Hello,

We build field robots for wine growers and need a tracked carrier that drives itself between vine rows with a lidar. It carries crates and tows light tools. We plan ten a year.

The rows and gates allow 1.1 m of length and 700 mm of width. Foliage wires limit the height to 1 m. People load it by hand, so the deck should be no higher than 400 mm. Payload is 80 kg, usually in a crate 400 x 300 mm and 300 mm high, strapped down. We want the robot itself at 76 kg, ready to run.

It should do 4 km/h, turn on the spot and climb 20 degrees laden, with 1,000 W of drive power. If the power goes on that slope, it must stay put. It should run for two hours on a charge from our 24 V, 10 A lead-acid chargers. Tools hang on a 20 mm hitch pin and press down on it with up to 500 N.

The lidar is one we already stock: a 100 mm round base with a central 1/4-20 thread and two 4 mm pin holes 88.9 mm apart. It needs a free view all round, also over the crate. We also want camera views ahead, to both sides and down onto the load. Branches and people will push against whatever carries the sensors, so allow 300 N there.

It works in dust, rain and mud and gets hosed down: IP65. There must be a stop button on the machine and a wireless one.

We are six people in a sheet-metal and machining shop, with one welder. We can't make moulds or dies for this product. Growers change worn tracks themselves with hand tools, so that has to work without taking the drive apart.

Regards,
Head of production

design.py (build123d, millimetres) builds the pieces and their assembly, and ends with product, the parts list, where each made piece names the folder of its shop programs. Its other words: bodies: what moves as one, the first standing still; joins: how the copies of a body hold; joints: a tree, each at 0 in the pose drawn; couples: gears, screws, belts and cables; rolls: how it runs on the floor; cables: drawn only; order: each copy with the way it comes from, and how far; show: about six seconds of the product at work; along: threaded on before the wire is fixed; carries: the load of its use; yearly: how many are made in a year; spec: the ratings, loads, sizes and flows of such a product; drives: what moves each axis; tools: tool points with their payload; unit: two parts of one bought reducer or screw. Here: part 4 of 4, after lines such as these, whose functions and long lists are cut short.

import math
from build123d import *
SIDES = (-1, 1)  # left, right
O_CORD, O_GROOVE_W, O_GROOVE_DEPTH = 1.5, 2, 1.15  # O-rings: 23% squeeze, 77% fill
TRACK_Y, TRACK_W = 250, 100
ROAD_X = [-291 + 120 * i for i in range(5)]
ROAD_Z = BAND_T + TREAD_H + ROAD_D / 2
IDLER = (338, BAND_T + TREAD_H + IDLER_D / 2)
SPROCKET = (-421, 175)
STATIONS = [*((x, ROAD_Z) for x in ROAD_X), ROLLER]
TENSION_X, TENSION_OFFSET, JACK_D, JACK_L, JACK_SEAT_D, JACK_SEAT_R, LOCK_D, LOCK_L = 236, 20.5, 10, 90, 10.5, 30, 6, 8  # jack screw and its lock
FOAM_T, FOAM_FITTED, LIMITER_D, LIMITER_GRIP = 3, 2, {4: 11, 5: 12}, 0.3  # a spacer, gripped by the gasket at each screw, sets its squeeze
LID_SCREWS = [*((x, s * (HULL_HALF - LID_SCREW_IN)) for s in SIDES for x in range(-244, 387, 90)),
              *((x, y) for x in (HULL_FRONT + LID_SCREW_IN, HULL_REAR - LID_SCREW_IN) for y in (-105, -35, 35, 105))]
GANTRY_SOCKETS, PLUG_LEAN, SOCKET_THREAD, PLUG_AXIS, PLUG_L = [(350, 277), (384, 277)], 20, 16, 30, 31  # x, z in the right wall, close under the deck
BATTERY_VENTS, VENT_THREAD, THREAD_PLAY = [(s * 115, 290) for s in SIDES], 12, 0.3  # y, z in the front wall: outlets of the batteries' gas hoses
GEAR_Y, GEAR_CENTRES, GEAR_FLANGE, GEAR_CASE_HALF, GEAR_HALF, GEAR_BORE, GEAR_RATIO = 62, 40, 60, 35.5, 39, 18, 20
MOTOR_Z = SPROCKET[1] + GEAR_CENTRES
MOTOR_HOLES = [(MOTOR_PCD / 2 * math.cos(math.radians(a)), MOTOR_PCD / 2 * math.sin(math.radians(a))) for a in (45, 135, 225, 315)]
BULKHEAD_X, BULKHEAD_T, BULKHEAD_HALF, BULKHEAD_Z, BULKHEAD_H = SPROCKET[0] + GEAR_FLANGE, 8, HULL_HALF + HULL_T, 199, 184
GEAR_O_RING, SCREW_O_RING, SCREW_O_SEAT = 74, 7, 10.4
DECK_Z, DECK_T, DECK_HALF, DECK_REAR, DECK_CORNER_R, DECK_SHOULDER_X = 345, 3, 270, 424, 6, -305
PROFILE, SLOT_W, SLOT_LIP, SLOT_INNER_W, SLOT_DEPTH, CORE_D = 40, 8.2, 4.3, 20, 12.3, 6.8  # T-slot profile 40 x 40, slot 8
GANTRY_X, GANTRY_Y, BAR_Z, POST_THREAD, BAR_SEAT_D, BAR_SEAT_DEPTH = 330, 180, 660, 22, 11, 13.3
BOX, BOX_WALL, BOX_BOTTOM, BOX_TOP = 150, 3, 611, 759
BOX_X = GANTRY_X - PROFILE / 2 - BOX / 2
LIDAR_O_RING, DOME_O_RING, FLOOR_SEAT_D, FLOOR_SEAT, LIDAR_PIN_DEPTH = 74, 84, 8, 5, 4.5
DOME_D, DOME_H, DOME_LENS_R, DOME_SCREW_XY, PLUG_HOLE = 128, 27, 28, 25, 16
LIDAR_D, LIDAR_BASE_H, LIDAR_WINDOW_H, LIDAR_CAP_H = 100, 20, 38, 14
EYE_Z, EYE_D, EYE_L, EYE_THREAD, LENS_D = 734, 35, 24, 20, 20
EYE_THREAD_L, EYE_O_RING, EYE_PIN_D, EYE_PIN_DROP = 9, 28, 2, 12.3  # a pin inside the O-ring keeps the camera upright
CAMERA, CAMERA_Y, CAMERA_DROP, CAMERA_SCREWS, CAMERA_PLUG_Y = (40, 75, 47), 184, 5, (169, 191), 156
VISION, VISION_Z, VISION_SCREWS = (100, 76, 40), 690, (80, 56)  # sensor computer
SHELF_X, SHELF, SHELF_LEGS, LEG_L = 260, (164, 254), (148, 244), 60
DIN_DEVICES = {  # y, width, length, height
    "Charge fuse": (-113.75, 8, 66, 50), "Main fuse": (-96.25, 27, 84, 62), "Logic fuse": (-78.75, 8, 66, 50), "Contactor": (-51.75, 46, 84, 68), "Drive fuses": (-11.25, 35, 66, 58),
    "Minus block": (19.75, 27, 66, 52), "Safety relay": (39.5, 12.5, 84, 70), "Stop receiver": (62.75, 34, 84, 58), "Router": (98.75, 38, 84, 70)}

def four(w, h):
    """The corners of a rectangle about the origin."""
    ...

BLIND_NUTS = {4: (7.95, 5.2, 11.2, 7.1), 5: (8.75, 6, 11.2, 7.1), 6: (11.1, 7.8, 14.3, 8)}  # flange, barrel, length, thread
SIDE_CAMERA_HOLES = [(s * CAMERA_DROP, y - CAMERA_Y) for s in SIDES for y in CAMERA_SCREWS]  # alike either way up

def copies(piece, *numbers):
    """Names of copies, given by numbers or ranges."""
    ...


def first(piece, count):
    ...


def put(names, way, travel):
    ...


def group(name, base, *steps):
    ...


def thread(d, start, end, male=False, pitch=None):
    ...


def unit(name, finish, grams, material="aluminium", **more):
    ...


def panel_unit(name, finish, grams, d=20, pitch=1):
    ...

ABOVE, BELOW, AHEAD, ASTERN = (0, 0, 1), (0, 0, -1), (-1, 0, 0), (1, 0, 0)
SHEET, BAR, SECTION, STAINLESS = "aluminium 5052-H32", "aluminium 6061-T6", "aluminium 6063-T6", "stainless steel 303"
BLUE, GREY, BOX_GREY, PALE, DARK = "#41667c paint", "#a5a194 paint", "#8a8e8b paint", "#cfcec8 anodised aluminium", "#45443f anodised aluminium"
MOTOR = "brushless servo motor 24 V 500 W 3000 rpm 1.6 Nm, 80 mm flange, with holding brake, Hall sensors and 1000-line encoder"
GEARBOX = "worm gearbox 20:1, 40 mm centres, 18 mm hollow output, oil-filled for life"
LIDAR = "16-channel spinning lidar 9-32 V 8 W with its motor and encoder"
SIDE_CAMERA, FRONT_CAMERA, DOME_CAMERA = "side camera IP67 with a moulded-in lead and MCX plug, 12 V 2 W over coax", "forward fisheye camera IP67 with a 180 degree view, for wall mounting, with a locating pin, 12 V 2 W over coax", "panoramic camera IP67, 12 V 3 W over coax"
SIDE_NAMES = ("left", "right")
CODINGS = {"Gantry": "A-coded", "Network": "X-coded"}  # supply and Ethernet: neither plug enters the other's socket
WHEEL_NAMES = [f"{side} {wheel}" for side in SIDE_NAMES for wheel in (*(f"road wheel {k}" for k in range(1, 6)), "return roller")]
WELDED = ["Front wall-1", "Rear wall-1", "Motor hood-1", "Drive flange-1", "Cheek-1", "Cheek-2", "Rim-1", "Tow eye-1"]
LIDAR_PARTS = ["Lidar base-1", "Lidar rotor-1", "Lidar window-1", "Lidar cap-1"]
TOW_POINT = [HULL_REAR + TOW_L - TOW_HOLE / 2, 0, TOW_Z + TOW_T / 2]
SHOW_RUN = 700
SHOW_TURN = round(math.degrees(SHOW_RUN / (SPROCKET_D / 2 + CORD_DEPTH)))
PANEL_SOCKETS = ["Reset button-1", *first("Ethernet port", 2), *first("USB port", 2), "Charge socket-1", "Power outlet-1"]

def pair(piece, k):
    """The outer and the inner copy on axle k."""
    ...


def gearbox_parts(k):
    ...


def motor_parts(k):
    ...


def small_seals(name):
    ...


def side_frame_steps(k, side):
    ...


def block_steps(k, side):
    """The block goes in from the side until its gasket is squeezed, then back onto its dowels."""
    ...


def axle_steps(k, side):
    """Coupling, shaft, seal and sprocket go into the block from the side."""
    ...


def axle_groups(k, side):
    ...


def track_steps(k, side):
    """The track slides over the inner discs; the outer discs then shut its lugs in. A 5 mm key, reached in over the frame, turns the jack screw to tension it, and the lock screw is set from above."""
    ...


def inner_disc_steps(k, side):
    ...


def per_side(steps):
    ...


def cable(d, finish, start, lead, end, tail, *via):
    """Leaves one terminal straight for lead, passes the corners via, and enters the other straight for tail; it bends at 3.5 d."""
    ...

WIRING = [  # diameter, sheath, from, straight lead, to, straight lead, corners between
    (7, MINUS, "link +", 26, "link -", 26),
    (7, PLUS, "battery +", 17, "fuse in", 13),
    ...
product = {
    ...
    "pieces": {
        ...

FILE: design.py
        **{name: {"bought": standard, "finish": "stainless steel"} for name, standard in {
            "Chassis screw": "ISO7380 M8x40", "Pillar screw": "ISO7380 M6x16", "Leg screw": "ISO7380 M4x10", "Drum washer": "ISO7089 M6", "Chassis washer": "ISO7089 M8", "Post washer": "ISO7089 M8",
            "Flange nut": "CLINCH M6", "Shelf nut": "CLINCH M4", "Board standoff": "STANDOFF M3x10", "Chassis nut": "ISO7040 M8", "Skid nut": "ISO7040 M6", "Deck nut": "ISO7040 M6", "Unit nut": "ISO10511 M4",
            "Lid screw": "ISO7380 M5x12", "Frame screw": "ISO4762 M8x20", "Flange dowel": "ISO2338 6x12", "Bulkhead screw": "ISO4762 M6x20",
            "Motor screw": "ISO4762 M6x25", "Block screw": "ISO4762 M8x25", "Block dowel": "ISO2338 6x16", "Hub screw": "ISO4762 M6x16", "Drum screw": "ISO4762 M6x35",
            "Clamp screw": "ISO7380 M6x16", "Shelf screw": "ISO7380 M4x10", "DIN rail screw": "ISO7380 M4x6", "Board screw": "ISO4762 M3x8", "Panel screw": "ISO7380 M4x12",
            "Rail screw": "ISO7380 M6x12", "Nose screw": "ISO7380 M6x55", "Post screw": "ISO4762 M8x35", "Crossbar screw": "ISO7380 M8x20", "Camera screw": "ISO4762 M5x55",
            "Box screw": "ISO4762 M6x35", "Pillar stud": "ROD M4x16", "Floor screw": "ISO4762 M4x16", "Collar screw": "ISO4762 M4x16", "Dome screw": "ISO4762 M4x12",
            "Computer screw": "ISO7380 M4x10", "Lidar dowel": "ISO2338 4x8"}.items()},
        "Wheel screw": {"bought": "ISO10642 M6x20", "finish": "#242423 zinc flake"}, "Sprocket screw": {"bought": "ISO10642 M8x35", "finish": "#242423 zinc flake"},
        # All are 2RS, sealed and greased for life; each is drawn as its two rings
        **{f"{kind} bearing {ring}": {"bought": f"BEARING {size}"} for kind, size in (("Wheel", 6201), ("Idler", 6004), ("Drive", 6205)) for ring in ("inner", "outer")},
        "Wheel retaining ring": unit("retaining ring DIN 472 32 x 1.2", "stainless steel", 3, "stainless spring steel 301", flexible=True),
        "Idler retaining ring": unit("retaining ring DIN 472 42 x 1.75", "stainless steel", 6, "stainless spring steel 301", flexible=True),
        "Block retaining ring": unit("retaining ring DIN 472 52 x 2, an inside clip", "stainless steel", 8, "stainless spring steel 301", flexible=True),

        "Sleeve retaining ring": unit("retaining ring DIN 471 38 x 1.75", "stainless steel", 6, "stainless spring steel 301", flexible=True),
        **{name: unit(f"aluminium weld stud ISO 13918 PT M{d} x {length}", "aluminium", grams, SHEET, threads=[thread(d, (0, 0, 1.5), (0, 0, length), True)])
           for name, d, length, grams in (("Skid stud", 6, 16, 1.1), ("Deck stud", 6, 16, 1.1), ("Unit stud", 4, 12, 0.4))},
        **{name: unit(f"closed-end self-clinching nut M{d}", "stainless steel", grams, STAINLESS, threads=[thread(d, (0, 0, -0.9), (0, 0, BLIND_NUTS[d][3] - 0.9))])
           for name, d, grams in (("Wall nut", 6, 4), ("Box nut", 6, 4), ("Rim nut", 5, 2), ("Rear wall nut", 4, 1.5))},
        **{name: unit(f"round spacer {d + 0.3} x {LIMITER_D[d]} x {FOAM_FITTED}", "aluminium", 0.5) for name, d in (("Panel spacer", 4), ("Lid spacer", 5))},
        **{f"Sealing washer M{d}": unit(f"bonded sealing washer M{d} with an NBR lip", "stainless steel", grams, "stainless steel 304") for d, grams in ((4, 0.2), (6, 0.5), (8, 0.8))},
        **{f"{name} O-ring": {"bought": f"ORING {bore}x{O_CORD}", "material": "rubber NBR"} for name, bore in (("Gearbox", GEAR_O_RING), ("Screw", SCREW_O_RING), ("Lidar", LIDAR_O_RING), ("Dome", DOME_O_RING), ("Camera", EYE_O_RING))},
        "Flange O-ring": unit("O-ring 248 x 2.5", "black rubber", 5, "rubber NBR"),
        "Jack screw": unit("socket set screw DIN 913 M10 x 90", "stainless steel", 45, "stainless steel 304", threads=[thread(JACK_D, (0, 0, 0), (0, 0, -JACK_L), True)]),
        "Lock screw": unit("socket set screw M6 x 8 with a brass tip", "stainless steel", 1.4, "stainless steel 304", threads=[thread(LOCK_D, (0, 0, 0), (0, 0, -LOCK_L), True)]),
        "Lashing eye": unit("eye bolt M6 x 12", "stainless steel", 22, "stainless steel 304", threads=[thread(6, (0, 0, 0), (0, 0, -12), True)]),
        "Slide strip": unit("self-adhesive slide strip 20 x 3, 630 long", "white plastic", 43, "PA6"),
        "Wide washer": unit("thick washer DIN 7349 M6", "stainless steel", 4.6, "stainless steel 304"), "Unit washer": unit("thick washer DIN 7349 M4", "stainless steel", 1.2, "stainless steel 304"),
        **{name: unit("parallel key DIN 6885 A 6 x 6 x 40", "steel", 11, "steel C45") for name in ("Gearbox key", "Sprocket key")},
        "Shaft seal": unit("double-lip shaft seal 35 x 52 x 7", "black rubber", 16, "rubber NBR"),
        "Grommet": unit("slit sealing cable grommet 6 x 3, IP66", "black rubber", 1, "rubber EPDM"),
        "Cable duct": unit("self-adhesive cable duct 25 x 40 with a snap-on lid, 200 long", "grey plastic", 45, "PVC"),
        "Tray strip": unit("self-adhesive foam tape 15 x 3, 40 long", "black foam", 0.3, "foam"),
        "Slot cover": unit("cover strip for slot 8, a push-in clip, 70 long", "grey plastic", 2, "PP"),
        **{f"{name} socket": unit(f"M12 round panel socket, {code}, with its seal, IP67", "nickel", 22, "brass C360",
                                  threads=[thread(SOCKET_THREAD, (0, 0, 0), (0, 0, -10), True, 1.5), thread(12, (0, 0, 5), (0, 0, 13), True, 1)]) for name, code in CODINGS.items()},
        **{f"{name} plug": unit(f"M12 round angled plug, {code}, IP67", "black plastic", 18, "TPU", threads=[thread(12, (0, 0, 5), (0, 0, 13), pitch=1)]) for name, code in CODINGS.items()},
        "Camera nut": unit("lock nut M20 x 1", "nickel", 6, "brass C360", threads=[thread(EYE_THREAD, (0, 0, 0), (0, 0, 4), pitch=1)]),
        "Socket nut": unit("lock nut M16 x 1.5", "nickel", 3, "brass C360", threads=[thread(SOCKET_THREAD, (0, 0, 0), (0, 0, 3), pitch=1.5)]),
        "Vent nut": unit("gland lock nut M12 x 1.5", "grey plastic", 1, "PA6", threads=[thread(VENT_THREAD, (0, 0, 0), (0, 0, 3), pitch=1.5)]),
        "Cable bush": unit("split push-in cable bush for a 24 mm hole", "grey plastic", 3, "PA6"),
        "Gland nut": unit("gland lock nut M12 x 1.5", "grey plastic", 1, "PA6", threads=[thread(12, (0, 0, 0), (0, 0, 3), pitch=1.5)]),
        "Panel nut": unit("panel ring nut M20 x 1", "black plastic", 1, "PA6", threads=[thread(20, (0, 0, 0), (0, 0, 4), pitch=1)]),
        "Lidar screw": unit("socket cap screw 1/4-20 UNC x 1/2", "stainless steel", 6, "stainless steel 304", threads=[thread(6.35, (0, 0, 0), (0, 0, -12.7), True, 1.27)]),
        "Shelf leg": unit("hex standoff M4 x 60, female both ends", "aluminium", 6, threads=[thread(4, (0, 0, z), (0, 0, z + way * 14)) for z, way in ((0, 1), (LEG_L, -1))]),
        "Track": unit("endless rubber track belt 100 wide, 34.8 pitch, 60 links, with tension cords and drive lugs", "#3b3a38 rubber", 3450, "rubber NR"),
        "Gearbox": unit(GEARBOX, BLUE, 1080, threads=[thread(6, (GEAR_FLANGE, GEAR_CENTRES + u, v), (GEAR_FLANGE - 11, GEAR_CENTRES + u, v)) for u, v in MOTOR_HOLES]),
        "Gearbox cover": unit(GEARBOX, "black plastic", 4, "PA6"), "Worm": unit(GEARBOX, "steel", 230, "case-hardening steel 16MnCr5"), "Worm wheel": unit(GEARBOX, "bronze", 600, "phosphor bronze"),
        "Worm wheel bearing": unit(GEARBOX, "steel", 115, "bearing steel 100Cr6"), "Worm bearing": unit(GEARBOX, "steel", 78, "bearing steel 100Cr6"),
        "Motor": unit(MOTOR, "black paint", 1650), "Motor rotor": unit(MOTOR, "steel", 620, "steel C45"),
        "Motor brake": unit(MOTOR, "steel", 380, "steel C45"), "Motor encoder": unit(MOTOR, "black plastic", 70, "PA6"),
        "Battery": unit("AGM lead-acid battery 12 V 35 Ah, U1, with carrying strap and central gas outlet", "#35373a plastic", 10500, "ABS"),
        "Servo drive": unit("brushless servo drive 24 V 30 A, 60 A peak, CAN, with two-channel safe torque off, brake output and separate logic supply", "black paint", 380),
        "Computer": unit("fanless industrial computer 24 V 40 W with CAN and watchdog relay", "dark grey paint", 850),
        "Converter": unit("DC-DC converter 24 V to 12 V 10 A", "aluminium", 270),
        "DIN rail": unit("DIN rail TS35 x 7.5, 252 long", "zinc steel", 83, "galvanised steel DX51D"), "Rail end clamp": unit("DIN rail end clamp, a screw clip", "grey plastic", 8, "PA6"),
        "Main fuse": unit("DIN rail fuse holder with 80 A fuse", "white plastic", 130, "PA6 V0"),
        "Contactor": unit("DIN rail DC contactor 100 A with mirror contact, coil 24 V 5 W", "grey plastic", 330, "PA6 V0"),
        "Drive fuses": unit("DIN rail two-way fuse holder with a common inlet and two 40 A fuses", "white plastic", 120, "PA6 V0"),
        "Logic fuse": unit("DIN rail fuse terminal with 20 A blade fuse", "black plastic", 22, "PA6 V0"),
        "Charge fuse": unit("DIN rail fuse terminal with 15 A blade fuse", "black plastic", 22, "PA6 V0"),
        "Minus block": unit("DIN rail distribution terminal block 125 A, blue", "blue plastic", 70, "PA6 V0"),
        "Safety relay": unit("DIN rail two-channel safety relay 24 V 2 W, PL e, with monitored reset and three force-guided 6 A contacts", "yellow plastic", 150, "PA6 V0"),
        "Stop receiver": unit("wireless stop and remote control receiver 24 V 2 W with two safety contacts and a serial port, in a set with its handset with stop button", "yellow plastic", 130, "ABS V0"),
        "Router": unit("gigabit router with 2.4 and 5 GHz wireless LAN, 24 V 6 W", "dark grey paint", 240),
        "Main switch": unit("battery isolator switch 24 V 100 A, IP65", "red plastic", 110, "PA6", threads=[thread(20, (0, 0, 0), (0, 0, 12), True, 1)]),
        "Stop button": panel_unit("emergency stop button 22 mm, IP65", "red plastic", 40, 22),
        "Stop contact": unit("switch block 24 V 6 A with two normally closed contacts and its ring nut", "yellow plastic", 35, "PA6", threads=[thread(22, (0, 0, 0), (0, 0, 12), pitch=1)]),
        "Reset button": panel_unit("push button switch 24 V 2 A, IP65", "blue plastic", 15), "Ethernet port": panel_unit("RJ45 panel socket IP67", "black plastic", 15),
        "USB port": panel_unit("USB panel socket IP67", "black plastic", 12), "Charge socket": panel_unit("charging socket 24 V 15 A, IP67", "black plastic", 18),
        "Power outlet": panel_unit("power socket 12 V 10 A, IP67", "black plastic", 18), "Antenna": panel_unit("stub antenna, bulkhead mount", "black plastic", 15, 12, 1.5),
        "Vent": panel_unit("membrane vent M12, IP67", "grey plastic", 3, 12, 1.5), "Battery vent": panel_unit("bulkhead hose nipple M12 for 5 mm hose, with flame arrester", "grey plastic", 5, VENT_THREAD, 1.5),
        "Lidar base": unit(LIDAR, "#8f928e paint", 330, threads=[thread(6.35, (0, 0, 0), (0, 0, 9), pitch=1.27)]), "Lidar rotor": unit(LIDAR, "black plastic", 340),
        "Lidar window": unit(LIDAR, "#2e4470 plastic", 45, "PC"), "Lidar cap": unit(LIDAR, "#8f928e paint", 115),
        "Side camera": unit(SIDE_CAMERA, "#262624 paint", 170, threads=[thread(5, (CAMERA[0] / 2, y, z), (CAMERA[0] / 2 - 10, y, z)) for y, z in SIDE_CAMERA_HOLES]),
        "Side lens": unit(SIDE_CAMERA, "#3d5688 plastic", 5, "glass"),
        "Front camera": unit(FRONT_CAMERA, "#3c3b37 paint", 70, threads=[thread(EYE_THREAD, (0, 0, 0), (0, 0, -EYE_THREAD_L), True, 1)]), "Front lens": unit(FRONT_CAMERA, "#3d5688 plastic", 4, "glass"),
        "Dome camera": unit(DOME_CAMERA, "#0c0c0c plastic", 330, "ASA", threads=[thread(4, (x, y, 0), (x, y, -9)) for x, y in four(2 * DOME_SCREW_XY, 2 * DOME_SCREW_XY)]),
        "Dome lens": unit(DOME_CAMERA, "#62a8ac plastic", 60, "glass"),
        "Sensor computer": unit("embedded CPU and GPU computer 24 V 20 W with four camera inputs", "black paint", 380, threads=[thread(4, (x, y, 0), (x, y, 10)) for x, y in four(*VISION_SCREWS)]),
    },
    "bodies": {
        "hull": ["Tub-1"],
        **{f"{side} sprocket": [*(f"{piece}-{k}" for piece in ("Sprocket", "Sprocket hub", "Drive shaft", "Bearing spacer", "Coupling disc", "Stub shaft", "Worm wheel", "Gearbox key", "Sprocket key",
                                                               "Sprocket drum", "Inner drum", "Sprocket cap", "Sprocket screw")),
                                *pair("Drive bearing inner", k), *(name for piece in ("Hub screw", "Drum washer", "Drum screw") for name in copies(piece, range(6 * k - 5, 6 * k + 1)))] for k, side in enumerate(SIDE_NAMES, 1)},
        **{f"{side} motor": [f"Motor rotor-{k}", f"Worm-{k}"] for k, side in enumerate(SIDE_NAMES, 1)},
        **{name: [f"Wheel axle-{k}", *pair("Wheel bearing inner", k), *pair("Road wheel", k), *pair("Wheel screw", k)] for k, name in enumerate(WHEEL_NAMES, 1)},
        **{f"{side} idler": [f"Idler axle-{k}", *pair("Idler bearing inner", k), *pair("Idler wheel", k), *pair("Wheel screw", 12 + k)] for k, side in enumerate(SIDE_NAMES, 1)},
        "lidar rotor": ["Lidar rotor-1"],
    },
    "joins": [
        # Seams are TIG welded watertight, which also fills the gaps at the bends' reliefs; the beads are not drawn
        *([name, "Tub-1", "weld"] for name in WELDED), *([name, "Front wall-1", "weld"] for name in first("Cheek", 2)),
        *([name, on, "weld"] for name in first("Tow gusset", 2) for on in ("Tow eye-1", "Rear wall-1")), ["Tow eye-1", "Rear wall-1", "weld"], ["Rim-1", "Front wall-1", "weld"], ["Rim-1", "Rear wall-1", "weld"],
        ["Motor hood-1", "Front wall-1", "weld"], ["Motor hood-1", "Drive flange-1", "weld"], *([name, "Drive flange-1", "weld"] for name in first("Cheek", 2)),
        *([name, "Deck-1", "weld"] for name in [*first("Nose facet", 2), *first("Nose spacer", 2), "Deck rib-1"]),
        *([f"End plate-{k}", f"Cross member-{(k + 1) // 2}", "weld"] for k in range(1, 5)),
        *([name, "Tub-1", "weld"] for name in first("Hull peg", 2)), ["Box lid-1", "Sensor box-1", "weld"],  # these beads are dressed flush
        # Studs are welded by capacitor discharge, and leave the sheet unpierced
        *(["Tub-1", name, "weld"] for name in first("Skid stud", 6) + first("Unit stud", 8)), *(["Deck-1", name, "weld"] for name in first("Deck stud", 10)),
        *([name, "Tub-1", "glue"] for name in first("Cable duct", 2)), *([name, "Battery tray-1", "glue"] for name in first("Tray strip", 6)),
        ["Slide strip-1", "Deck rib-1", "glue"], ["Box gasket-1", "Box floor-1", "glue"], *([f"Block gasket-{k}", f"Axle block-{k}", "glue"] for k in (1, 2)),
        *([name, "Tub-1", "press"] for name in first("Wall nut", 8)),
        *([name, "Drive flange-1", "press"] for name in first("Flange nut", 10)), *([name, "Rim-1", "press"] for name in first("Rim nut", len(LID_SCREWS))),
        *([name, "Rear wall-1", "press"] for name in first("Rear wall nut", 8)),
        *([name, "Shelf-1", "press"] for name in first("Shelf nut", 2) + first("Board standoff", 5)), *([name, "Sensor box-1", "press"] for name in first("Box nut", 2)),
        # Press fits
        ["Lidar dowel-1", "Box lid-1", "press"], *([name, "Drive flange-1", "press"] for name in first("Flange dowel", 2)),
        *([f"Bearing sleeve-{k}", f"{SIDE_NAMES[k > 6].title()} frame-1", "press"] for k in range(1, 13)),
        *([f"Wheel bearing inner-{k}", f"Wheel axle-{(k + 1) // 2}", "press"] for k in range(1, 25)),
        *([f"Idler bearing inner-{k}", f"Idler axle-{(k + 1) // 2}", "press"] for k in range(1, 5)),
        *([f"Block dowel-{k}", f"Axle block-{(k + 1) // 2}", "press"] for k in range(1, 5)),
        *([f"Drive bearing inner-{k}", f"Drive shaft-{(k + 1) // 2}", "press"] for k in range(1, 5)), *([f"Shaft seal-{k}", f"Axle block-{k}", "press"] for k in (1, 2)),
        # Rings and clips
        *([f"{kind} retaining ring-{k}", f"Bearing sleeve-{k}", "snap"] for kind in ("Wheel", "Sleeve") for k in range(1, 13)),
        *([f"Idler retaining ring-{k}", f"Idler slide-{k}", "snap"] for k in (1, 2)), *([f"Block retaining ring-{k}", f"Axle block-{k}", "snap"] for k in (1, 2)),
        ["Cable bush-1", "Deck rail-2", "press"], ["Slot cover-1", "Post-2", "clamp"], *([name, "Sensor box-1", "snap"] for name in first("Grommet", 2)), *([name, "DIN rail-1", "clamp"] for name in first("Rail end clamp", 2)),
    ],
    "joints": [
        *({"name": name, "type": "hinge", "on": "hull", "moves": name, "at": at, "axis": axis} for name, at, axis in (
            *((f"{side} sprocket", [SPROCKET[0], s * TRACK_Y, SPROCKET[1]], [0, -1, 0]) for s, side in zip(SIDES, SIDE_NAMES)),
            *((f"{side} motor", [BULKHEAD_X, s * GEAR_Y, MOTOR_Z], [1, 0, 0]) for s, side in zip(SIDES, SIDE_NAMES)),
            *((f"{side} idler", [IDLER[0], s * TRACK_Y, IDLER[1]], [0, -1, 0]) for s, side in zip(SIDES, SIDE_NAMES)),
            *((name, [x, s * TRACK_Y, z], [0, -1, 0]) for name, (s, (x, z)) in zip(WHEEL_NAMES, ((s, at) for s in SIDES for at in STATIONS))),
            ("lidar rotor", [BOX_X, 0, BOX_TOP + LIDAR_BASE_H], [0, 0, 1]))),
    ],
    "couples": [
        *({"follows": f"{side} motor", "drive": f"{side} sprocket", "ratio": GEAR_RATIO, "between": [f"Worm-{k}", f"Worm wheel-{k}"], "unit": True} for k, side in enumerate(SIDE_NAMES, 1)),
        *({"follows": f"{side} idler", "drive": f"{side} sprocket", "between": [f"Idler wheel-{2 * k}", f"Sprocket-{k}"], "belt": f"Track-{k}"} for k, side in enumerate(SIDE_NAMES, 1)),
        *({"follows": name, "drive": f"{SIDE_NAMES[k > 6]} sprocket", "between": [f"Road wheel-{2 * k}", f"Inner drum-{1 + (k > 6)}"], "belt": f"Track-{1 + (k > 6)}"} for k, name in enumerate(WHEEL_NAMES, 1)),
    ],
    # At the sprocket: 1.6 N m x 20 x 0.75, twice that at peak; 820 degrees a second are 4 km/h
    "drives": [
        *({"joint": f"{side} sprocket", "by": [f"Motor-{k}", f"Motor rotor-{k}"], "rated": 24, "peak": 48, "speed": 820, "brake": True} for k, side in enumerate(SIDE_NAMES, 1)),
        {"joint": "lidar rotor", "by": ["Lidar base-1", "Lidar rotor-1"], "rated": 0.02, "peak": 0.04, "speed": 3600},
    ],
    "rolls": {"along": list(AHEAD), "wheels": []},  # it rolls on its two tracks and steers by their difference; no wheel meets the floor
    "tools": [{"on": "Deck-1", "at": [0, 0, DECK_Z], "payload_kg": 80}],
    "carries": [{"on": ["Deck-1"], "newtons": 800}],
    # Rails. Battery: two 12 V 35 Ah blocks in series, 24 V, through the 80 A fuse and the main switch, on 10 mm2; no pole is tied to the hull.
    # Charge rail: 10 A from the socket through a 15 A fuse to the main fuse, on 2.5 mm2, so that it charges with the main switch off.
    # Drive rail: 24 V, 51 A rated and 80 A for seconds, through the contactor, then a 40 A fuse and 6 mm2 to each servo drive (30 A, 60 A peak), which limits its draw to 40 A.
    # Each drive feeds its motor (25 A, 51 A peak; 3 x 4 mm2) and brake (24 V 0.5 A), reads its Hall sensors, encoder and winding temperature, and hangs on the computer's CAN.
    # Logic rail: 24 V 11 A from the main switch through a 20 A fuse and 2.5 mm2 to the safety board, whose fuses feed computer (2 A), router (0.3 A),
    # converter (5.6 A), sensor box (1.6 A) and stop circuit (1.7 A). User rail: 12 V from the converter, which limits it to 10 A, to the outlet.
    # Stop circuit: the two contacts of the stop button and the two of the wireless receiver lie in the safety relay's two channels; the computer's watchdog lies in its supply.
    # The relay closes only as the reset button is let go, and only through the contactor's mirror contact, so a stuck button or a welded contactor keeps it open.
    # Its first contact feeds the contactor's coil and both brakes; the other two feed the drives' safe torque off inputs. A five-core lead takes these, and the logic supply, to each drive.
    # At any stop the drives cease to switch, so they neither pull nor feed back, the brakes lose their supply and close, and the contactor opens; the computer stays on.
    # Precharge: 100 ohms on the board keep the drives' capacitors charged from the main switch on, through a core of the contactor's lead, so that it closes with no inrush.
    # Remote control: the receiver's serial lead takes the handset's commands to the computer.
    # Gas: a hose leads each battery's gas outlet through the front wall, so that no hydrogen enters the hull.
    # Sensors: the sensor computer feeds and reads the lidar (24 V 8 W, with its own motor driver) and four cameras (12 V over coax), and reaches the router by Ethernet.
    # Supply and Ethernet reach the sensor box by two coded leads, plugged at both ends, so that deck and box come off. The plugs at the other leads' ends are not drawn
    "cables": [cable(*row) for row in WIRING],
    # Hull and deck are coated after their last weld, and the cross members anodised after theirs. Screws without a lock nut are set with medium thread locker.
    "order": [
        group("rim", "Rim-1", put(first("Rim nut", len(LID_SCREWS)), BELOW, 20)),
        group("rear wall", "Rear wall-1", put(first("Rear wall nut", 8), AHEAD, 80)),
        group("drive flange", "Drive flange-1", put(first("Flange nut", 10), ASTERN, 20)),
        group("hull", "Tub-1", put(first("Skid stud", 6) + first("Hull peg", 2), BELOW, 30), put(first("Unit stud", 8), ABOVE, 220),
              put(first("Wall nut", 4), (0, 1, 0), 30), put(copies("Wall nut", range(5, 9)), (0, -1, 0), 30),
              put("Front wall-1", ABOVE, 200), put("@rear wall", ASTERN, 80), put("Motor hood-1", ABOVE, 200), put("@drive flange", AHEAD, 30),
              put("Cheek-1", (0, -1, 0), 30), put("Cheek-2", (0, 1, 0), 30), put("@rim", ABOVE, 30), put("Tow eye-1", ASTERN, 30), put(first("Tow gusset", 2), ASTERN, 90),
              put(first("Flange dowel", 2), AHEAD, 20), put(["Gantry socket-1", "Network socket-1"], (0, 1, 0), 30), {"put": first("Socket nut", 2), "path": [[0, -60, 0], [-40, 0, 0], [0, 0, 80]]},
              put(first("Battery vent", 2), AHEAD, 30), put(first("Vent nut", 2), ASTERN, 30),
              put("Cable duct-1", (0, 1, 0), 40), put("Cable duct-2", (0, -1, 0), 40)),
        *per_side(side_frame_steps),
        *(group(f"cross member {k}", f"Cross member-{k}", *(put(name, (0, s, 0), 20) for name, s in zip(pair("End plate", k), SIDES))) for k in (1, 2)),
        {"put": ["@side frame 1"]}, put("@cross member 1", (0, 1, 0), 60), put("@cross member 2", (0, 1, 0), 60), put(first("Frame screw", 4), (0, 1, 0), 40),
        put("@side frame 2", (0, 1, 0), 80), put(copies("Frame screw", range(5, 9)), (0, -1, 0), 40), *per_side(inner_disc_steps),
        put("@hull", ABOVE, 150), *({"put": names, "path": [[0, 0, 60], [20, 0, 0], [0, 0, 180]]} for names in (copies("Sealing washer M8", range(5, 9)), first("Chassis screw", 4))),
        put(first("Skid", 2) + first("Crush sleeve", 4), BELOW, 100),
        put(first("Chassis washer", 4) + first("Wide washer", 6), BELOW, 90), put(first("Chassis nut", 4) + first("Skid nut", 6), BELOW, 90),
        put(first("Servo drive", 2) + ["Computer-1", "Converter-1"], ABOVE, 220), put(first("Unit washer", 8), ABOVE, 220), put(first("Unit nut", 8) + first("Shelf leg", 4), ABOVE, 220),
        put(small_seals("leg"), BELOW, 100), put(first("Leg screw", 4), BELOW, 100),
        group("shelf", "Shelf-1", put(first("Shelf nut", 2) + first("Board standoff", 5), BELOW, 20), put("DIN rail-1", ABOVE, 20), put(first("DIN rail screw", 2), ABOVE, 20),
              put("Rail end clamp-1", (0, -1, 0), 40), *(put(f"{name}-1", (0, 1, 0), 260) for name in DIN_DEVICES), put("Rail end clamp-2", (0, 1, 0), 40),
              put("Safety board-1", ABOVE, 80), put(first("Board screw", 5), ABOVE, 80)),
        put("@shelf", ABOVE, 160), put(first("Shelf screw", 4), ABOVE, 160),
        *per_side(axle_groups),
        group("drive module", "Bulkhead-1", put(first("Gearbox O-ring", 2) + first("Screw O-ring", 8), AHEAD, 20), *(put(gearbox_parts(k), AHEAD, 30) for k in (1, 2)),
              *(put(motor_parts(k), ASTERN, 60) for k in (1, 2)), put(first("Motor screw", 8), ASTERN, 200),
              *per_side(block_steps), put(first("Sealing washer M8", 4), ASTERN, 200), put(first("Block screw", 4), ASTERN, 200), *per_side(axle_steps), put("Flange O-ring-1", ASTERN, 200)),
        put("@drive module", AHEAD, 220), put(first("Bulkhead screw", 10), AHEAD, 170),
        *per_side(track_steps),
        group("rear panel", "Rear panel-1", put("Main switch-1", AHEAD, 50), put(["Panel nut-1", "Stop button-1", *PANEL_SOCKETS, *first("Antenna", 2), "Vent-1"], ASTERN, 50),
              put(["Stop contact-1", *copies("Panel nut", range(2, 9)), *first("Gland nut", 3)], AHEAD, 60)),
        put("Panel gasket-1", ASTERN, 100), put(first("Panel spacer", 8), ASTERN, 100), put("@rear panel", ASTERN, 140), put(first("Panel screw", 8), ASTERN, 90),
        group("battery tray", "Battery tray-1", put(first("Tray strip", 6), ABOVE, 30)), put("@battery tray", ABOVE, 220), put(first("Battery pillar", 2), ABOVE, 220), put(first("Sealing washer M6", 2), BELOW, 100), put(first("Pillar screw", 2), BELOW, 100),
        put("Battery pad-1", ABOVE, 220), put(first("Battery", 2), ABOVE, 220),
        put("Clamp pad-1", ABOVE, 50), put("Battery clamp-1", ABOVE, 50), put(first("Clamp screw", 2), ABOVE, 50),
        put("Lid gasket-1", ABOVE, 20), put(first("Lid spacer", len(LID_SCREWS)), ABOVE, 20), put("Lid-1", ABOVE, 20), put(first("Lid screw", len(LID_SCREWS)), ABOVE, 30),
        group("box floor", "Box floor-1", put("Dome O-ring-1", BELOW, 20), put(["Dome camera-1", "Dome lens-1"], BELOW, 30), put("Camera collar-1", BELOW, 70),
              put(small_seals("collar"), ABOVE, 30), put(first("Collar screw", 4) + first("Dome screw", 4), ABOVE, 30), put("Box gasket-1", ABOVE, 30)),
        group("front camera", ["Front camera-1", "Front lens-1"], put("Camera O-ring-1", ASTERN, 50)),
        group("sensor box", "Sensor box-1", put(first("Box nut", 2), AHEAD, 30), put("Box lid-1", ABOVE, 20), put([*first("Lidar dowel", 2), "Lidar O-ring-1"], ABOVE, 20),
              put(LIDAR_PARTS, ABOVE, 30), put(["Lidar screw-1", *first("Pillar stud", 4)], BELOW, 150), put("@front camera", AHEAD, 60), put("Camera nut-1", ASTERN, 45),
              put([*first("Grommet", 2), "Gantry socket-2", "Network socket-2", "Vent-2"], ASTERN, 30), put([*copies("Socket nut", 3, 4), "Gland nut-4"], AHEAD, 30),
              put(first("Box pillar", 4), BELOW, 150), put("Sensor computer-1", BELOW, 120), put(small_seals("computer"), (0, 1, 0), 20), put(first("Computer screw", 4), (0, 1, 0), 20),
              put("@box floor", BELOW, 30), put(small_seals("floor"), BELOW, 90), put(first("Floor screw", 4), BELOW, 90)),
        group("deck", "Deck-1", put("Nose facet-1", (0, -1, 0), 140), put("Nose facet-2", (0, 1, 0), 140), put(first("Nose spacer", 2), ASTERN, 850), put(["Deck rib-1", *first("Deck stud", 10)], BELOW, 30),
              put([*first("Deck rail", 2), "Slide strip-1"], BELOW, 60), put(copies("Wide washer", range(7, 17)), BELOW, 60), put(first("Deck nut", 10), BELOW, 60), put("Cable bush-1", BELOW, 60),
              put(first("Post", 2), ABOVE, 30), *(put(first(piece, 2), BELOW, 80) for piece in ("Post plate", "Post washer", "Post screw")),
              put(first("Crossbar screw", 2), ABOVE, 30), put("Crossbar-1", (0, 1, 0), 420),
              put(first("Camera bracket", 2), AHEAD, 30), *(put([f"Side camera-{k}", f"Side lens-{k}"], AHEAD, 30) for k in (1, 2)), put(first("Camera screw", 4), ASTERN, 80),
              put("@sensor box", AHEAD, 30), put(first("Box screw", 2), ASTERN, 60), put(["Gantry plug-2", "Network plug-2", "Slot cover-1"], ASTERN, 40)),
        put("@deck", AHEAD, 950), *(put(pair("Rail screw", k) + pair("Lashing eye", k), (0, side, 0), 160) for k, side in enumerate(SIDES, 1)),
        put(copies("Wide washer", 17, 18), BELOW, 80), put(first("Nose screw", 2), BELOW, 80), put(["Gantry plug-1", "Network plug-1"], (0, 1, 0), 160),
    ],
    "show": [
        {"move": {"roll": SHOW_RUN, "left sprocket": SHOW_TURN, "right sprocket": SHOW_TURN, "lidar rotor": 1440}, "seconds": 3, "steady": True},
        {"move": {"roll": 0, "left sprocket": 0, "right sprocket": 0, "lidar rotor": 2880}, "seconds": 3, "steady": True},
    ],
    "spec": {"size": [1000, 600, None], "grams": 76000, "volts": 24, "watts": 1000, "ip": 65, "loads": [
        # both tracks' peak pull, and a tool's drawbar; the laden robot on one wheel; a tight track at peak torque, on idler and sprocket; a push on the gantry
        {"on": "Tow eye-1", "newtons": 1240, "way": list(ASTERN), "at": TOW_POINT}, {"on": "Tow eye-1", "newtons": 500, "way": list(BELOW), "at": TOW_POINT},
        {"on": "Wheel axle-3", "newtons": 1600, "way": list(ABOVE), "at": [ROAD_X[2], -TRACK_Y, ROAD_Z]}, {"on": "Idler axle-1", "newtons": 1600, "way": list(AHEAD), "at": [IDLER[0], -TRACK_Y, IDLER[1]]},
        {"on": "Sprocket-1", "newtons": 1600, "way": list(ASTERN), "at": [SPROCKET[0], -TRACK_Y, SPROCKET[1]]},
        {"on": "Crossbar-1", "newtons": 300, "way": list(ASTERN), "at": [GANTRY_X - PROFILE / 2, 0, BAR_Z]}, {"joint": "left sprocket", "newton_metres": 48}]},
}
